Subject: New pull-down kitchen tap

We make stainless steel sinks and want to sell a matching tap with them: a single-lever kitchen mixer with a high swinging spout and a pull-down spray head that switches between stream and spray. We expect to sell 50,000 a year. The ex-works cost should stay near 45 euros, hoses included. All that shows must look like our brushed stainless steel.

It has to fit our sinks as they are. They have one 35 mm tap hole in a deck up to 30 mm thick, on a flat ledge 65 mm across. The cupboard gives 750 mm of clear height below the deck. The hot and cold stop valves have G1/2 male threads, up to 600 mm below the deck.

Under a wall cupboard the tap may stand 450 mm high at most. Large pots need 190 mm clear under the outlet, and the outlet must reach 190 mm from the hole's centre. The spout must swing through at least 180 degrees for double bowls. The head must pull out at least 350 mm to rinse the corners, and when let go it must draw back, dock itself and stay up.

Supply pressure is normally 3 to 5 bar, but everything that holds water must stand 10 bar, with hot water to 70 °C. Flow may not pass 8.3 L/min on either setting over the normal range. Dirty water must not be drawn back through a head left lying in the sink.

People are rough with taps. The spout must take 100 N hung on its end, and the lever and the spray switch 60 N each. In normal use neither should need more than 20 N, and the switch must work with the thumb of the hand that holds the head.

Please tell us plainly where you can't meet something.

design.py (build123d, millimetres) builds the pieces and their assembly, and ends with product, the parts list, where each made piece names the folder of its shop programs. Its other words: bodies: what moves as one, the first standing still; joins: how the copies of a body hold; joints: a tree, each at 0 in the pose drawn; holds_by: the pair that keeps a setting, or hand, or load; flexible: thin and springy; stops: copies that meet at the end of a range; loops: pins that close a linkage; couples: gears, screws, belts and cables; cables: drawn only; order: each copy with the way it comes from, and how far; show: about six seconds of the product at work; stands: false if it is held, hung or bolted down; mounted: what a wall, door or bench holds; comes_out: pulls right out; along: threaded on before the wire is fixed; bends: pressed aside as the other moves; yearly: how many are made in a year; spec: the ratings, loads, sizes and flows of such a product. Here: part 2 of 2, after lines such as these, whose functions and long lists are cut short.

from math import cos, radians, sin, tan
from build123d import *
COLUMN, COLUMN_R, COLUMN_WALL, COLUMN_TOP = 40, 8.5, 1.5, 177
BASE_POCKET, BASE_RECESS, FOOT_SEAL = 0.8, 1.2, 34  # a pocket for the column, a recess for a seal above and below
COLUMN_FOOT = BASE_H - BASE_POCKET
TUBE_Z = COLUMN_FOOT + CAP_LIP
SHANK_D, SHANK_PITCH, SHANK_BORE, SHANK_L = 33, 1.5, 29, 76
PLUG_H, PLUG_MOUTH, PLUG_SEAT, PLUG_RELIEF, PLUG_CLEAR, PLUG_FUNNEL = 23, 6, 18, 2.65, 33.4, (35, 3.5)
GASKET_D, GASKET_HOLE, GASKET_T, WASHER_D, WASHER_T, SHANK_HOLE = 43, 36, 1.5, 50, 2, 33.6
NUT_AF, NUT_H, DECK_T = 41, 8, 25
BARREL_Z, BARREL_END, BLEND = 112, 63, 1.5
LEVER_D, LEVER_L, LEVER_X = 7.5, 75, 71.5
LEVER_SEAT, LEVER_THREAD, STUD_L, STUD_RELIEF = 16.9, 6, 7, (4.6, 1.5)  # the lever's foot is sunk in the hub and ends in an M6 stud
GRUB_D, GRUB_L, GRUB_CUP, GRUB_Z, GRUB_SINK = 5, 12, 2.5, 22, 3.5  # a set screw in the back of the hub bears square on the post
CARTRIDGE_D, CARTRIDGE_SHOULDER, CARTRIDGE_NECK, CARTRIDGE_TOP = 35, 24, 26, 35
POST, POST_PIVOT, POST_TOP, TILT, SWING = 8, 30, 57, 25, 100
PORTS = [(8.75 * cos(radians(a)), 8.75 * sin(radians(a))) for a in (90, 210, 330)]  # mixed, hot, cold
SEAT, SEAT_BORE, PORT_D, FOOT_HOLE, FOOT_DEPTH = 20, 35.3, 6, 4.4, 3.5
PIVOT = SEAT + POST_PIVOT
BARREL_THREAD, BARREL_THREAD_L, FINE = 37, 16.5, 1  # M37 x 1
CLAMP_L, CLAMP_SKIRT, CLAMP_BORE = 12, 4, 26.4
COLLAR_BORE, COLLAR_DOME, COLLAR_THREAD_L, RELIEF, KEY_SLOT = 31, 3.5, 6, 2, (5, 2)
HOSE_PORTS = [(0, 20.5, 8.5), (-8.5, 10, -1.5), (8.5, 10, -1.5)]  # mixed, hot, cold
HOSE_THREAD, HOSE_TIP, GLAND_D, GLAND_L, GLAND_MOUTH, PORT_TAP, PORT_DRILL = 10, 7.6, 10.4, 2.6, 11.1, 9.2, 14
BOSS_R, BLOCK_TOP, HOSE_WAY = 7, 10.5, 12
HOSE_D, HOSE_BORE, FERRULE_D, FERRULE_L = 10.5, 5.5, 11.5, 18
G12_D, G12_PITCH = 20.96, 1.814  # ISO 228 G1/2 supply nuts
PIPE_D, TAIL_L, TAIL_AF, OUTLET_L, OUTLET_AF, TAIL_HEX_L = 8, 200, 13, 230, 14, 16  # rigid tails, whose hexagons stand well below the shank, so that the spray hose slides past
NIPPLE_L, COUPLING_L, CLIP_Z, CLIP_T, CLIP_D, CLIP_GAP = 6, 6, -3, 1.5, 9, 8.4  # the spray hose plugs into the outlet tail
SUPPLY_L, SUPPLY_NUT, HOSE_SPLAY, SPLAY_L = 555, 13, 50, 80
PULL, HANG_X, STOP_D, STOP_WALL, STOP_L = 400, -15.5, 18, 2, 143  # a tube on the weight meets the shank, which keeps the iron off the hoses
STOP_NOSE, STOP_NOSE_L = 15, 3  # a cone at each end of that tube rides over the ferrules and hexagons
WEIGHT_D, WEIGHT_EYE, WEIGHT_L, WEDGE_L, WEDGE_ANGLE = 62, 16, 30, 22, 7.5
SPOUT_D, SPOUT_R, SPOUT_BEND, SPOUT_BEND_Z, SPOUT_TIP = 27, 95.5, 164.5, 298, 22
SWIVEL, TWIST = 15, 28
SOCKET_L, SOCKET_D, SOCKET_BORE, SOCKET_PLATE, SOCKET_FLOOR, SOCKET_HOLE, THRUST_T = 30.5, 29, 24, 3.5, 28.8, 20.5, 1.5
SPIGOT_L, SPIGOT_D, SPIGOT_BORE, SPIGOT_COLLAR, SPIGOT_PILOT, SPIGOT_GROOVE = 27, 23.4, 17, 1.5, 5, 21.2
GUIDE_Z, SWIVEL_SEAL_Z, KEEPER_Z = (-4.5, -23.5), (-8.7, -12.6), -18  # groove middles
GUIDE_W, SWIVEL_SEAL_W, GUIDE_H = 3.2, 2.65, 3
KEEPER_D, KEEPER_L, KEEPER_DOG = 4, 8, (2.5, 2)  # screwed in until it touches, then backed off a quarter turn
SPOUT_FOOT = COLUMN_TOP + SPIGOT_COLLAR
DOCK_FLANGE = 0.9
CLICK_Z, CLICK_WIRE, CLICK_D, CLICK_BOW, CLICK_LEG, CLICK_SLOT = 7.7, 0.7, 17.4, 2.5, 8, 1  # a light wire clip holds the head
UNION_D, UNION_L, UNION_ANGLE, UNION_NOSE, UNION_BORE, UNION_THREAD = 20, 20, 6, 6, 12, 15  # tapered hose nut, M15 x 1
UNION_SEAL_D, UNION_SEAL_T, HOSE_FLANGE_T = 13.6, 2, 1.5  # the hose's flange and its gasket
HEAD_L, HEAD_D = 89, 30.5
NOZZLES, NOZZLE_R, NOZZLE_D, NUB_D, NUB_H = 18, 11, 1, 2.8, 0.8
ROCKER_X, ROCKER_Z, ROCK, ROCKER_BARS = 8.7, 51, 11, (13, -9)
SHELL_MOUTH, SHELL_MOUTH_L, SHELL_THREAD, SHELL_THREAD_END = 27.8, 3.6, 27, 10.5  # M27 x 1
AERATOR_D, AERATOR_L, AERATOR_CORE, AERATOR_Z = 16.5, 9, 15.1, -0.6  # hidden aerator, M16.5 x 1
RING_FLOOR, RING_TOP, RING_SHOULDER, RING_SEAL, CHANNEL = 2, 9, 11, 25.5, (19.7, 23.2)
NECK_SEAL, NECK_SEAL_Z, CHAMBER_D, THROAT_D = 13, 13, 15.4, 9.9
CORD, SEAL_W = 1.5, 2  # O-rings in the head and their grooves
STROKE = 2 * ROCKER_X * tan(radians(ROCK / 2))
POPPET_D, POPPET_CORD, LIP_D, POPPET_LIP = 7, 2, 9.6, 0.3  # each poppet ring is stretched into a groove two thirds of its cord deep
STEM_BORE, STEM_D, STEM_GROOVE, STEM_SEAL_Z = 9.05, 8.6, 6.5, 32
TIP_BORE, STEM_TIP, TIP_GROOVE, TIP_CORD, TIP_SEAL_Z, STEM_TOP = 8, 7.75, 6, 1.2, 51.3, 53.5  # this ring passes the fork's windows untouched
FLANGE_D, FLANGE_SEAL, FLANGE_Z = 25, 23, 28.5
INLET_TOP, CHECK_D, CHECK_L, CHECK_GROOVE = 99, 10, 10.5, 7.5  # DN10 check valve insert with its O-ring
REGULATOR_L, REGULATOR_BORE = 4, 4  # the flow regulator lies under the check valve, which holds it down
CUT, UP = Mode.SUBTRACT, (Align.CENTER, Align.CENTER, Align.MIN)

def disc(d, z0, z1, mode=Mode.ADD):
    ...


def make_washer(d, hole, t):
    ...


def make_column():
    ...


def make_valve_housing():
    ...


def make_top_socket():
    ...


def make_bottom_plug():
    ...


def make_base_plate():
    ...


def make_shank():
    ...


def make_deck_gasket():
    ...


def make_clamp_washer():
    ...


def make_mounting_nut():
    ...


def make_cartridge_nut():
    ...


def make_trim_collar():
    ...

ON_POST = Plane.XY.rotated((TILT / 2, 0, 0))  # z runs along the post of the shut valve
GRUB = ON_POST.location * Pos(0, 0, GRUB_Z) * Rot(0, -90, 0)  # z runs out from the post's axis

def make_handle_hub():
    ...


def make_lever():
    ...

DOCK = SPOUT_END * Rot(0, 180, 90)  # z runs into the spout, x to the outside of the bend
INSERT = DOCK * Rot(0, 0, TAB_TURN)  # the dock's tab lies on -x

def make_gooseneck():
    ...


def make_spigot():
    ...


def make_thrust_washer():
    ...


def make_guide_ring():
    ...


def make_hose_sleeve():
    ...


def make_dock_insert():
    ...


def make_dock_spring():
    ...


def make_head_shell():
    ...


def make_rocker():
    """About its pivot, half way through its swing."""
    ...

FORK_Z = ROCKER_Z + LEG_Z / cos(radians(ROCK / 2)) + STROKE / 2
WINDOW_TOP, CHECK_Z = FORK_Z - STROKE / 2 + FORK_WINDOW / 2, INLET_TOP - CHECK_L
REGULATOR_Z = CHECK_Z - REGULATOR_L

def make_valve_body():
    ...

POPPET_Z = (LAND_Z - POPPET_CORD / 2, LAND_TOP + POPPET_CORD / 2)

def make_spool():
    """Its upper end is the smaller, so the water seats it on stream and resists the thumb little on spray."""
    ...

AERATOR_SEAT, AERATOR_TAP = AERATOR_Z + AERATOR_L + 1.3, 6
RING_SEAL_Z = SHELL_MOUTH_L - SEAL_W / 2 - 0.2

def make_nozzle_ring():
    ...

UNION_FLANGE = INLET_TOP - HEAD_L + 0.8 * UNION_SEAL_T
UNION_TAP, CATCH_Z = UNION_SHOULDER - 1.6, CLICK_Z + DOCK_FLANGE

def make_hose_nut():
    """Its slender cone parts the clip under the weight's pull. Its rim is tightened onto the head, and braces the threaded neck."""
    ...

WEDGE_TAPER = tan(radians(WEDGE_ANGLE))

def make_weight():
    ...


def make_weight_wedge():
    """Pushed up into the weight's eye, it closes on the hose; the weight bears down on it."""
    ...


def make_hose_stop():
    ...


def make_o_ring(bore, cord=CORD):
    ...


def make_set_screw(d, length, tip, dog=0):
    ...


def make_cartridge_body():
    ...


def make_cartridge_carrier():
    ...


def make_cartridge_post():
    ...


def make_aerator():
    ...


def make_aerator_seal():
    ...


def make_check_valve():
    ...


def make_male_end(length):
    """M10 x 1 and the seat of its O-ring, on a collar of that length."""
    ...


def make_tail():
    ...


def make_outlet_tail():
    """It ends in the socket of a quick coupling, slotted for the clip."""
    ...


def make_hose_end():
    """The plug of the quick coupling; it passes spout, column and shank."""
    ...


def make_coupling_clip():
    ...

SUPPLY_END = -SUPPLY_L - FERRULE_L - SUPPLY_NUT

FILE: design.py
def make_supply_hose():
    """A braided hose that curves to +x, toward its stop valve; the G1/2 nut swivels."""
    with BuildPart() as hose:
        with BuildLine(Plane.XZ):
            out = TangentArc((0, -FERRULE_L), (HOSE_SPLAY / 2, -FERRULE_L - SPLAY_L / 2), tangent=(0, -1))
            back = TangentArc(out @ 1, (HOSE_SPLAY, -FERRULE_L - SPLAY_L), tangent=out % 1)
            Line(back @ 1, (HOSE_SPLAY, -SUPPLY_L))
        with BuildSketch(Plane.XY.offset(-FERRULE_L)):
            Circle(HOSE_D / 2)
            Circle(HOSE_BORE / 2, mode=CUT)
        sweep()
        add(make_male_end(FERRULE_L))
        disc(HOSE_BORE, -FERRULE_L, HOSE_TIP, CUT)
        with Locations((0, 0, -2.5)), GridLocations(FERRULE_D + 0.5, 0, 2, 1):  # spanner flats
            Box(2, FERRULE_D, 4, mode=CUT)
        with BuildSketch(Plane.XY.offset(SUPPLY_END)):
            with Locations((HOSE_SPLAY, 0)):
                RegularPolygon(12, 6, major_radius=False)
        extrude(amount=SUPPLY_NUT)
        with Locations((HOSE_SPLAY, 0)):
            disc(FERRULE_D + 1, SUPPLY_END, -SUPPLY_L)
            disc(HOSE_BORE, SUPPLY_END, -SUPPLY_L, CUT)
            disc(G12_D, SUPPLY_END, SUPPLY_END + 9, CUT)
    return hose.part


def make_hose_flange():
    with BuildPart() as flange:
        disc(UNION_SEAL_D, 0, HOSE_FLANGE_T)
        disc(FERRULE_D, 0, FERRULE_L)
        Hole(HOSE_BORE / 2)
    return flange.part

# ---- Places

SUPPLY_Z = BARREL_Z - HOSE_PORTS[1][1]
DECK = Pos(0, 0, TAIL_L - SUPPLY_Z - SUPPLY_END) * Rot(0, 0, -90)  # on the sink's deck, x toward the handle
VALVE = DECK * Location(Plane((0, 0, BARREL_Z), x_dir=(0, -1, 0), z_dir=(1, 0, 0)))
SPIGOT = DECK * Pos(0, 0, COLUMN_TOP) * Rot(0, 0, -SWIVEL)
SPOUT = SPIGOT * Pos(0, 0, SPIGOT_COLLAR)
HEAD = SPOUT * DOCK * Rot(0, 0, TWIST) * Pos(0, 0, -HEAD_L - DOCK_FLANGE)
TAILS = [DECK * Pos(z, -x, BARREL_Z - face) * Rot(0, 0, a) for (x, face, z), a in zip(HOSE_PORTS, (0, 60, -60))]
TAIL_ENDS = [place * Pos(0, 0, -TAIL_L) for place in TAILS[1:]]
COUPLING = TAILS[0] * Pos(0, 0, COUPLING_L - OUTLET_L)
SHANK_TOP = COLUMN_FOOT + PLUG_SEAT
STOP_Z = (STOP_D - WEIGHT_EYE) / 2 / WEDGE_TAPER - STOP_NOSE_L  # the stop stands in the weight's eye
WEIGHT = DECK * Pos(HANG_X, 0, SHANK_TOP - SHANK_L - PULL - STOP_L - STOP_Z)
KEEPER = DECK * Pos(0, SPIGOT_GROOVE / 2 + 0.2 + KEEPER_L, COLUMN_TOP + KEEPER_Z) * Rot(-90, 0, 0)

if __name__ == "__main__":
    gasket, guide, swivel_seal = make_deck_gasket(), make_guide_ring(), make_o_ring(SPIGOT_GROOVE, 1.8)
    tail, supply, port_seal, cartridge_seal = make_tail(), make_supply_hose(), make_o_ring(8), make_washer(9.85, 7, 2.75)
    poppet_seal = make_o_ring(POPPET_D, POPPET_CORD)
    assembly = Compound(children=[
        DECK * Pos(0, 0, TUBE_Z) * make_column(),  # Column-1
        VALVE * make_valve_housing(),  # Valve housing-1
        DECK * Pos(0, 0, COLUMN_TOP) * make_top_socket(),  # Top socket-1
        DECK * Pos(0, 0, COLUMN_FOOT) * make_bottom_plug(),  # Bottom plug-1
        DECK * make_base_plate(),  # Base plate-1
        DECK * Pos(0, 0, COLUMN_FOOT - BASE_RECESS / 2) * make_o_ring(FOOT_SEAL),  # Foot seal-1
        DECK * Pos(0, 0, SHANK_TOP) * make_shank(),  # Shank-1
        *[DECK * Pos(0, 0, z - GASKET_T) * gasket for z in (BASE_RECESS, -DECK_T)],  # Deck gasket
        DECK * Pos(0, 0, -DECK_T - GASKET_T - WASHER_T) * make_clamp_washer(),  # Clamp washer-1
        DECK * Pos(0, 0, -DECK_T - GASKET_T - WASHER_T - NUT_H) * make_mounting_nut(),  # Mounting nut-1
        TAILS[0] * make_outlet_tail(),  # Outlet tail-1
        *[place * tail for place in TAILS[1:]],  # Tail
        *[place * supply for place in TAIL_ENDS],  # Supply hose
        *[place * Pos(0, 0, GLAND_L / 2) * port_seal for place in TAILS + TAIL_ENDS],  # Port seal
        COUPLING * Pos(0, 0, NIPPLE_L / 2) * port_seal,  # Port seal-6
        COUPLING * make_hose_end(),  # Spray hose end-1
        COUPLING * Pos(0, 0, CLIP_Z) * make_coupling_clip(),  # Coupling clip-1
        WEIGHT * make_weight(),  # Weight-1
        WEIGHT * make_weight_wedge(),  # Weight wedge-1
        WEIGHT * Pos(0, 0, STOP_Z) * make_hose_stop(),  # Hose stop-1
        VALVE * Pos(0, 0, SEAT) * make_cartridge_body(),  # Cartridge body-1
        *[VALVE * Pos(x, y, SEAT - 0.4) * cartridge_seal for x, y in PORTS],  # Cartridge seal
        VALVE * Pos(0, 0, SEAT) * make_cartridge_carrier(),  # Cartridge carrier-1
        VALVE * Pos(0, 0, PIVOT) * Rot(TILT / 2, 0, 0) * Pos(0, 0, -POST_PIVOT) * make_cartridge_post(),  # Cartridge post-1
        VALVE * Pos(0, 0, SEAT + CARTRIDGE_SHOULDER) * make_cartridge_nut(),  # Cartridge nut-1
        VALVE * Pos(0, 0, BARREL_END) * make_trim_collar(),  # Trim collar-1
        VALVE * Pos(0, 0, PIVOT) * make_handle_hub(),  # Handle hub-1
        VALVE * Pos(0, 0, PIVOT) * GRUB * Pos(0, 0, POST / 2 + GRUB_L) * make_set_screw(GRUB_D, GRUB_L, GRUB_CUP),  # Handle screw-1
        DECK * Pos(LEVER_X, 0, BARREL_Z + LEVER_SEAT) * Rot(180, 0, 0) * make_lever(),  # Lever-1
        DECK * Pos(0, 0, COLUMN_TOP - THRUST_T) * make_thrust_washer(),  # Thrust washer-1
        KEEPER * make_set_screw(KEEPER_D, KEEPER_L, *KEEPER_DOG),  # Keeper screw-1
        SPIGOT * make_spigot(),  # Spigot-1
        *[SPIGOT * Pos(0, 0, z - GUIDE_H / 2) * guide for z in GUIDE_Z],  # Guide ring
        *[SPIGOT * Pos(0, 0, z) * swivel_seal for z in SWIVEL_SEAL_Z],  # Swivel seal
        DECK * Pos(0, 0, COLUMN_TOP - SOCKET_FLOOR) * make_hose_sleeve(),  # Hose sleeve-1
        SPOUT * make_gooseneck(),  # Gooseneck-1
        SPOUT * INSERT * make_dock_insert(),  # Dock insert-1
        SPOUT * INSERT * Pos(0, 0, CLICK_Z) * make_dock_spring(),  # Dock spring-1
        HEAD * make_head_shell(),  # Head shell-1
        HEAD * make_valve_body(),  # Valve body-1
        HEAD * Pos(0, 0, FLANGE_Z) * make_o_ring(FLANGE_SEAL),  # Body seal-1
        HEAD * make_spool(),  # Spool-1
        HEAD * Pos(0, 0, STEM_SEAL_Z) * make_o_ring(STEM_GROOVE),  # Stem seal-1
        HEAD * Pos(0, 0, TIP_SEAL_Z) * make_o_ring(TIP_GROOVE, TIP_CORD),  # Inlet seal-1
        *[HEAD * Pos(0, 0, z) * poppet_seal for z in POPPET_Z],  # Poppet seal
        HEAD * make_nozzle_ring(),  # Nozzle ring-1
        HEAD * Pos(0, 0, RING_SEAL_Z) * make_o_ring(RING_SEAL),  # Ring seal-1
        HEAD * Pos(0, 0, NECK_SEAL_Z) * make_o_ring(NECK_SEAL),  # Neck seal-1
        HEAD * Pos(0, 0, AERATOR_Z) * make_aerator(),  # Aerator-1
        HEAD * Pos(0, 0, AERATOR_Z) * make_aerator_seal(),  # Aerator seal-1
        HEAD * Pos(ROCKER_X, 0, ROCKER_Z) * Rot(0, ROCK / 2, 0) * make_rocker(),  # Rocker-1
        HEAD * Pos(0, 0, CHECK_Z) * make_check_valve(),  # Check valve-1
        HEAD * Pos(0, 0, CHECK_Z + CHECK_L / 2) * make_o_ring(CHECK_GROOVE),  # Check valve seal-1
        HEAD * Pos(0, 0, REGULATOR_Z) * make_washer(CHECK_D - 0.1, REGULATOR_BORE, REGULATOR_L),  # Flow regulator-1
        HEAD * Pos(0, 0, HEAD_L + UNION_FLANGE - UNION_SEAL_T) * make_washer(UNION_SEAL_D, 7, UNION_SEAL_T),  # Hose gasket-1
        HEAD * Pos(0, 0, HEAD_L + UNION_FLANGE) * make_hose_flange(),  # Spray hose flange-1
        HEAD * Pos(0, 0, HEAD_L) * make_hose_nut(),  # Spray hose nut-1
    ])


def point(place, x=0, y=0, z=0):
    return list((place * Pos(x, y, z)).position)


def way(place, x=0, y=0, z=0):
    return list((place * Pos(x, y, z)).position - place.position)


def thread(male, d, pitch, z0, z1, x=0):
    return {"male": male, "d": d, "pitch": pitch, "from": [x, 0, z0], "to": [x, 0, z1]}


def made(folder, material, finish, **more):
    return {"folder": folder, "material": material, "finish": finish, **more}


def o_ring(bore, cord=CORD):
    return {"bought": f"ORING {bore}x{cord}", "material": "rubber EPDM"}


def put(copies, toward, travel):
    return {"put": copies.split(", "), "from": toward, "travel": travel}


def ringed(name, piece, *rings):
    """A piece with its rings stretched or sprung into their grooves."""
    return {"group": name, "steps": [{"put": [piece]}, *[put(ring, Z_UP, 40) for ring in rings]]}


STEEL, BRUSHED, ACETAL = "stainless steel 304", "brushed stainless steel", "acetal (POM)"
CARTRIDGE = "mixer ceramic cartridge 35 mm, post 8 square"
AERATOR = "hidden tap aerator M16.5x1, 8 L/min at 3 bar, with seal"
SPRAY_HOSE = "a pull-out spray hose with a steel-coloured braid, 1800 mm, 10 bar"
HOSE_MALE = thread(True, HOSE_THREAD, FINE, GLAND_L, HOSE_TIP)
SIDEWAYS, Z_UP, Z_DOWN = way(VALVE, z=1), [0, 0, 1], [0, 0, -1]
INWARD, OUTWARD = way(HEAD, z=1), way(HEAD, z=-1)
RISER_X, HANG_Z, LOOP_R = HOSE_D / 2 - SHANK_BORE / 2 + 0.3, SUPPLY_Z - TAIL_L - FERRULE_L, 35
RISER = [(HANG_X, HANG_Z), (RISER_X, SHANK_TOP - SHANK_L), (RISER_X, SHANK_TOP + 5), (-HOSE_WAY, SUPPLY_Z - FERRULE_L), (-HOSE_WAY, BARREL_Z),
         (-1.5, COLUMN_TOP - SPIGOT_L)]
ARCH = [SPOUT * Pos(0, -SPOUT_R, SPOUT_BEND_Z - SPOUT_FOOT) * Rot(a, 0, 0) * Pos(0, SPOUT_R) for a in (0, 39, 78, 117, 156)]

product = {
    "name": "Pull-down kitchen faucet",
    "yearly": 50000,
    "pieces": {
        "Column": made("column", STEEL, BRUSHED),
        "Valve housing": made("valve_housing", STEEL, BRUSHED,
                              threads=[thread(False, BARREL_THREAD, FINE, BARREL_END - BARREL_THREAD_L, BARREL_END)]),
        "Top socket": made("top_socket", STEEL, BRUSHED),

        "Bottom plug": made("bottom_plug", STEEL, "stainless steel",
                            threads=[thread(False, SHANK_D, SHANK_PITCH, PLUG_MOUTH, PLUG_SEAT - PLUG_RELIEF)]),
        "Base plate": made("base_plate", STEEL, BRUSHED),
        "Shank": made("shank", "brass C360", "brass", threads=[thread(True, SHANK_D, SHANK_PITCH, -SHANK_L, 0)]),
        "Deck gasket": made("deck_gasket", "rubber EPDM", "black rubber"),

        "Clamp washer": made("clamp_washer", STEEL, "stainless steel"),
        "Mounting nut": made("mounting_nut", "brass C360", "brass", threads=[thread(False, SHANK_D, SHANK_PITCH, 0, NUT_H)]),
        "Cartridge nut": made("cartridge_nut", "brass C360", "brass", threads=[thread(True, BARREL_THREAD, FINE, CLAMP_SKIRT, CLAMP_L)]),
        "Trim collar": made("trim_collar", STEEL, BRUSHED, threads=[thread(True, BARREL_THREAD, FINE, -COLLAR_THREAD_L, -RELIEF)]),
        "Handle hub": made("handle_hub", STEEL, BRUSHED),
        "Lever": made("lever", STEEL, BRUSHED, threads=[thread(True, LEVER_THREAD, 1, STUD_RELIEF[1], STUD_L)]),
        "Gooseneck": made("gooseneck", STEEL, BRUSHED),
        "Spigot": made("spigot", STEEL, BRUSHED),
        "Thrust washer": made("thrust_washer", ACETAL, "black plastic"),
        "Guide ring": made("guide_ring", ACETAL, "white plastic", flexible=True),
        "Hose sleeve": made("hose_sleeve", ACETAL, "white plastic"),
        "Dock insert": made("dock_insert", ACETAL, "grey plastic"),
        "Dock spring": made("dock_spring", "stainless spring steel 301", "stainless steel", flexible=True),
        # shell and rocker are plated with nickel, brushed to match the steel
        "Head shell": made("head_shell", "ABS", BRUSHED, threads=[thread(False, SHELL_THREAD, FINE, SHELL_MOUTH_L, SHELL_THREAD_END)]),
        "Rocker": made("rocker", "ABS", BRUSHED),
        "Valve body": made("valve_body", ACETAL, "white plastic", threads=[thread(True, UNION_THREAD, FINE, HEAD_L + RELIEF, INLET_TOP)]),
        "Spool": made("spool", STEEL, "stainless steel"),
        "Nozzle ring": made("nozzle_ring", ACETAL, "light grey plastic", threads=[thread(True, SHELL_THREAD, FINE, SHELL_MOUTH_L, RING_TOP)]),
        "Spray hose nut": made("hose_nut", STEEL, "stainless steel", threads=[thread(False, UNION_THREAD, FINE, 0, UNION_TAP)]),
        "Weight": made("weight", "cast iron", "black paint"),
        "Weight wedge": made("weight_wedge", "rubber EPDM", "black rubber"),
        "Hose stop": made("hose_stop", "HDPE", "black plastic"),
        "Cartridge body": {"bought": CARTRIDGE, "material": "pom", "finish": "white plastic", "grams": 35},
        "Cartridge seal": {"bought": "port seal of the mixer cartridge, 7 x 9.85 x 2.75", "material": "rubber EPDM", "finish": "black rubber", "grams": 0.2},
        "Cartridge carrier": {"bought": CARTRIDGE, "material": "pom", "finish": "grey plastic", "grams": 4.5},
        "Cartridge post": {"bought": CARTRIDGE, "material": "brass", "finish": "brass", "grams": 12},
        "Aerator": {"bought": AERATOR, "material": "pom", "finish": "dark grey plastic", "grams": 1.6, "threads": [thread(True, AERATOR_D, FINE, 0.5, 5)]},
        "Aerator seal": {"bought": AERATOR, "material": "rubber EPDM", "finish": "black rubber", "grams": 0.3},
        "Check valve": {"bought": "check valve insert DN10, 10 bar", "material": "pom", "finish": "white plastic", "grams": 1},
        "Flow regulator": {"bought": "pressure-compensating flow regulator insert 10 mm, 7 L/min within 10%, 10 bar", "material": "pom",
                           "finish": "white plastic", "grams": 0.4},
        # the hoses are PEX inside their braid, with crimped metal ends
        "Supply hose": {"bought": "braided tap hose M10x1 to G1/2 swivel nut, 600 mm, 16 bar", "material": STEEL, "finish": "stainless steel", "grams": 100,
                        "threads": [HOSE_MALE, thread(False, G12_D, G12_PITCH, SUPPLY_END, SUPPLY_END + 9, HOSE_SPLAY)]},
        "Tail": {"bought": f"rigid tap tail M10x1 male to female, {TAIL_L} mm, 16 bar", "material": "brass", "finish": "brass", "grams": 56,
                 "threads": [HOSE_MALE, thread(False, HOSE_THREAD, FINE, GLAND_L - TAIL_L, PORT_TAP - TAIL_L)]},
        "Outlet tail": {"bought": f"rigid tap tail M10x1 male to quick coupling, {OUTLET_L} mm, 16 bar", "material": "brass", "finish": "brass", "grams": 62,
                        "threads": [HOSE_MALE]},
        "Coupling clip": {"bought": "clip of a tap hose's quick coupling", "material": "pom", "finish": "blue plastic", "grams": 0.2, "flexible": True},
        "Spray hose end": {"bought": f"quick coupling plug of {SPRAY_HOSE}", "material": STEEL, "finish": "stainless steel", "grams": 10},
        "Spray hose flange": {"bought": f"flanged end of {SPRAY_HOSE}", "material": STEEL, "finish": "stainless steel", "grams": 8},
        "Hose gasket": {"bought": "flat gasket for an M15x1 hose nut, 13.6 x 7 x 2", "material": "rubber EPDM", "finish": "black rubber", "grams": 0.3},
        "Handle screw": {"bought": f"cup point set screw ISO 4029 M{GRUB_D}x{GRUB_L}, A2, with locking patch", "material": STEEL,
                         "finish": "stainless steel", "grams": 1.4, "threads": [thread(True, GRUB_D, 0.8, 1.3 - GRUB_L, 0)]},
        "Keeper screw": {"bought": f"dog point set screw ISO 4028 M{KEEPER_D}x{KEEPER_L}, A2, with locking patch", "material": STEEL,
                         "finish": "stainless steel", "grams": 0.5, "threads": [thread(True, KEEPER_D, 0.7, 2.75 - KEEPER_L, 0)]},
        "Foot seal": o_ring(FOOT_SEAL), "Port seal": o_ring(8), "Swivel seal": o_ring(SPIGOT_GROOVE, 1.8), "Body seal": o_ring(FLANGE_SEAL),
        "Poppet seal": o_ring(POPPET_D - 0.5, POPPET_CORD),  # drawn as it lies, stretched on the spool
        "Stem seal": o_ring(STEM_GROOVE), "Inlet seal": o_ring(TIP_GROOVE, TIP_CORD), "Check valve seal": o_ring(CHECK_GROOVE),
        "Ring seal": o_ring(RING_SEAL), "Neck seal": o_ring(NECK_SEAL),
    },
    "bodies": {
        "frame": ["Column-1"],
        "carrier": ["Cartridge carrier-1"],
        "handle": ["Cartridge post-1", "Handle hub-1", "Handle screw-1", "Lever-1"],
        "spout": ["Spigot-1", "Guide ring-1", "Guide ring-2", "Swivel seal-1", "Swivel seal-2", "Gooseneck-1", "Dock insert-1", "Dock spring-1"],
        "head": ["Head shell-1", "Valve body-1", "Body seal-1", "Nozzle ring-1", "Ring seal-1", "Neck seal-1", "Aerator-1", "Aerator seal-1",
                 "Check valve-1", "Check valve seal-1", "Flow regulator-1", "Hose gasket-1", "Spray hose flange-1", "Spray hose nut-1"],
        "rocker": ["Rocker-1"],
        "spool": ["Spool-1", "Stem seal-1", "Inlet seal-1", "Poppet seal-1", "Poppet seal-2"],
        "weight": ["Weight-1", "Weight wedge-1", "Hose stop-1"],
    },
    "joins": [
        ["Valve housing-1", "Column-1", "weld"],  # TIG with filler, polished flush
        ["Top socket-1", "Column-1", "weld"], ["Bottom plug-1", "Column-1", "weld"], ["Spigot-1", "Gooseneck-1", "weld"],  # laser, polished flush
        ["Lever-1", "Handle hub-1", "glue"],  # tightened in a collet, with thread lock on stud and foot; shank and tails take thread lock too
        ["Coupling clip-1", "Spray hose end-1", "snap"], ["Hose stop-1", "Weight-1", "rests"],
        ["Dock insert-1", "Gooseneck-1", "snap"], ["Rocker-1", "Valve body-1", "snap"],
        ["Weight wedge-1", "Weight-1", "press"],  # a self-locking taper, pushed home by hand, which also grips the hose
    ],
    "joints": [
        {"name": "mix", "type": "hinge", "on": "frame", "moves": "carrier", "at": point(VALVE, z=PIVOT), "axis": SIDEWAYS,
         "range": [-SWING / 2, SWING / 2], "holds_by": ["Cartridge carrier-1", "Cartridge body-1"]},
        {"name": "flow", "type": "hinge", "on": "carrier", "moves": "handle", "at": point(VALVE, z=PIVOT), "axis": way(DECK, y=1),
         "range": [0, TILT], "holds_by": ["Cartridge post-1", "Cartridge carrier-1"]},
        {"name": "swivel", "type": "hinge", "on": "frame", "moves": "spout", "at": point(SPIGOT), "axis": Z_UP,
         "holds_by": ["Swivel seal-1", "Top socket-1"]},
        # the head can turn in its dock, and once out goes any way on its hose, held by the hand; the clip holds it only docked
        {"name": "pull", "type": "slide", "on": "spout", "moves": "head", "at": point(HEAD, z=HEAD_L), "axis": OUTWARD,
         "range": [0, PULL], "comes_out": True, "holds_by": ["Dock spring-1", "Spray hose nut-1"]},
        # the stem seals' drag and the water on the shut poppet hold the spool, and its groove holds the rocker
        {"name": "spray", "type": "hinge", "on": "head", "moves": "rocker", "at": point(HEAD, ROCKER_X, 0, ROCKER_Z), "axis": way(HEAD, y=-1),
         "range": [0, ROCK], "holds_by": ["Stem seal-1", "Valve body-1"]},
        {"name": "divert", "type": "slide", "on": "head", "moves": "spool", "at": point(HEAD, z=FORK_Z), "axis": OUTWARD,
         "range": [0, STROKE], "holds_by": ["Stem seal-1", "Valve body-1"]},
        # the weight rides up on the hose until its stop meets the shank, which ends the pull
        {"name": "hang", "type": "cord", "on": "frame", "moves": "weight", "at": point(DECK, HANG_X, 0, HANG_Z), "axis": Z_DOWN,
         "range": [-PULL, 0]},
    ],
    "stops": [{"joint": "pull", "at": 0, "between": ["Head shell-1", "Dock insert-1"]},
              {"joint": "hang", "at": -PULL, "between": ["Hose stop-1", "Shank-1"]},
              {"joint": "divert", "at": 0, "between": ["Spool-1", "Valve body-1"]},
              {"joint": "divert", "at": STROKE, "between": ["Spool-1", "Nozzle ring-1"]}],
    # the legs' tips push the spool; their play in its groove lets the rocker swing about 2 degrees further each way
    "loops": [{"between": ["spool", "rocker"], "type": "slot", "at": point(HEAD, -0.5, 0, FORK_Z), "axis": way(HEAD, y=1), "along": way(HEAD, x=1)}],
    "couples": [{"follows": "hang", "drive": "pull", "ratio": -1, "cable": True}],
    "bends": [["Dock spring-1", "Spray hose nut-1"]],
    "cables": [
        {"d": HOSE_D, "finish": "stainless steel", "through": [
            ["frame", point(COUPLING, z=-FERRULE_L), Z_DOWN], ["weight", point(WEIGHT, 2 * LOOP_R, 0, -WEDGE_L), Z_DOWN],
            ["weight", point(WEIGHT, LOOP_R, 0, -WEDGE_L - LOOP_R), way(DECK, x=-1)], ["weight", point(WEIGHT, z=-WEDGE_L), Z_UP]]},
        {"d": HOSE_D, "finish": "stainless steel", "through": [
            ["weight", point(WEIGHT, z=-WEDGE_L), Z_UP],
            *[["frame", point(DECK, x, 0, z), Z_UP] for x, z in RISER],
            *[["spout", point(place), way(place, z=1)] for place in ARCH],
            ["head", point(HEAD, z=HEAD_L + UNION_FLANGE + FERRULE_L), OUTWARD]]}],
    "order": [
        {"put": ["Column-1"]}, put("Valve housing-1", SIDEWAYS, 35), put("Top socket-1", Z_UP, 30), put("Bottom plug-1", Z_DOWN, 22),
        put("Shank-1", Z_DOWN, 25),
        ringed("hot tail", "Tail-1", "Port seal-2"), put("@hot tail", Z_DOWN, 195),
        ringed("cold tail", "Tail-2", "Port seal-3"), put("@cold tail", Z_DOWN, 195),
        ringed("outlet tail", "Outlet tail-1", "Port seal-1"), put("@outlet tail", Z_DOWN, 210),
        {"group": "cartridge", "steps": [{"put": ["Cartridge body-1", "Cartridge carrier-1", "Cartridge post-1"]},
                                         put("Cartridge seal-1, Cartridge seal-2, Cartridge seal-3", way(VALVE, z=-1), 6)]},
        put("@cartridge", SIDEWAYS, 50),
        put("Cartridge nut-1", SIDEWAYS, 40), put("Trim collar-1", SIDEWAYS, 25),
        {"group": "handle", "steps": [{"put": ["Handle hub-1"]}, put("Lever-1", Z_UP, 15)]},
        put("@handle", way(VALVE * ON_POST.location, z=1), 20), put("Handle screw-1", way(DECK, y=1), 20),
        put("Hose sleeve-1", Z_UP, 35),
        {"group": "spout", "steps": [
            {"put": ["Gooseneck-1"]}, put("Spigot-1", Z_DOWN, 10), put("Thrust washer-1", Z_DOWN, 30),
            *[put(ring, Z_DOWN, 30) for ring in ("Guide ring-1", "Swivel seal-1", "Swivel seal-2", "Guide ring-2")],
            {"group": "dock", "steps": [{"put": ["Dock insert-1"]}, put("Dock spring-1", way(SPOUT * INSERT, x=-1), 20)]}, put("@dock", OUTWARD, 25)]},
        put("@spout", Z_UP, 40), put("Keeper screw-1", way(DECK, y=1), 12),
        {"group": "head", "steps": [
            {"put": ["Valve body-1"]}, put("Body seal-1", OUTWARD, 22),
            {"group": "spool", "steps": [{"put": ["Spool-1"]}, put("Poppet seal-1", OUTWARD, 5),
                                         *[put(ring, INWARD, 35) for ring in ("Poppet seal-2", "Stem seal-1", "Inlet seal-1")]]},
            put("@spool", OUTWARD, 45), put("Head shell-1", INWARD, 102),
            {"group": "outlet", "steps": [{"put": ["Nozzle ring-1"]}, put("Ring seal-1, Neck seal-1", INWARD, 16),
                                          put("Aerator-1, Aerator seal-1", OUTWARD, 14)]},
            put("@outlet", OUTWARD, 20), put("Rocker-1", way(HEAD, x=1), 20),
            put("Flow regulator-1", INWARD, 18),
            {"group": "check valve", "steps": [{"put": ["Check valve-1"]}, put("Check valve seal-1", INWARD, 8)]}, put("@check valve", INWARD, 14),
            put("Hose gasket-1", INWARD, 5), put("Spray hose flange-1", INWARD, 5), put("Spray hose nut-1", INWARD, 32)]},
        # the spray hose goes down through nut, spout, column and shank before the head is docked
        put("@head", OUTWARD, 35),
        # the rest goes on at the sink
        *[put(ring, Z_DOWN, 150) for ring in ("Foot seal-1", "Base plate-1", "Deck gasket-1", "Deck gasket-2", "Clamp washer-1", "Mounting nut-1")],
        {"group": "weight", "steps": [{"put": ["Weight-1"]}, put("Weight wedge-1", Z_DOWN, 20), put("Hose stop-1", Z_UP, 15)]}, put("@weight", Z_DOWN, 50),
        ringed("hose end", "Spray hose end-1", "Port seal-6"), put("@hose end", Z_DOWN, 15), put("Coupling clip-1", way(DECK, x=1), 16),
        ringed("hot", "Supply hose-1", "Port seal-4"), put("@hot", Z_DOWN, 12),
        ringed("cold", "Supply hose-2", "Port seal-5"), put("@cold", Z_DOWN, 12),
    ],
    "show": [{"move": {"flow": TILT}, "seconds": 0.8}, {"move": {"mix": 40}, "seconds": 0.7}, {"move": {"swivel": 45}, "seconds": 1},
             {"move": {"pull": 150}, "seconds": 1.2}, {"move": {"spray": ROCK}, "seconds": 0.5}, {"move": {"pull": 0}, "seconds": 1},
             {"move": {"flow": 0, "mix": 0, "swivel": 0, "spray": 0}, "seconds": 1}],
    "stands": False,
    "mounted": ["Base plate-1", "Deck gasket-1", "Deck gasket-2", "Clamp washer-1"],  # the nut draws these onto the sink's deck
    "spec": {
        "mates": [["Supply hose-1", "G1/2"], ["Supply hose-2", "G1/2"]],
        "loads": [{"in": "Valve housing-1", "bar": 10}, {"in": "Valve body-1", "bar": 10},
                  {"joint": "flow", "newtons": 60}, {"joint": "mix", "newton_metres": 6}, {"joint": "spray", "newtons": 60},
                  {"on": "Gooseneck-1", "newtons": 100, "way": Z_DOWN, "at": point(SPOUT * DOCK, z=SPOUT_TIP)}],
        "work": [{"drive": "spray", "by": "finger", "out": "divert", "travel": 1.6, "newtons": 16}],
        "flows": [
            *[{"of": "water", "bar": 10, "in": point(hose, HOSE_SPLAY, 0, -SUPPLY_L), "out": point(COUPLING, z=-FERRULE_L / 2),
               "open": {"flow": TILT}, "shut": {"flow": 0}, "bore": 4} for hose in TAIL_ENDS],
            {"of": "water", "bar": 5, "in": point(HEAD, z=HEAD_L + UNION_L), "out": point(HEAD, z=AERATOR_SEAT),
             "open": {"spray": 0}, "shut": {"spray": ROCK}},
            {"of": "water", "bar": 5, "in": point(HEAD, z=HEAD_L + UNION_L), "out": point(HEAD, NOZZLE_R, 0, RING_FLOOR + 1),
             "open": {"spray": ROCK}, "shut": {"spray": 0}}]},
}
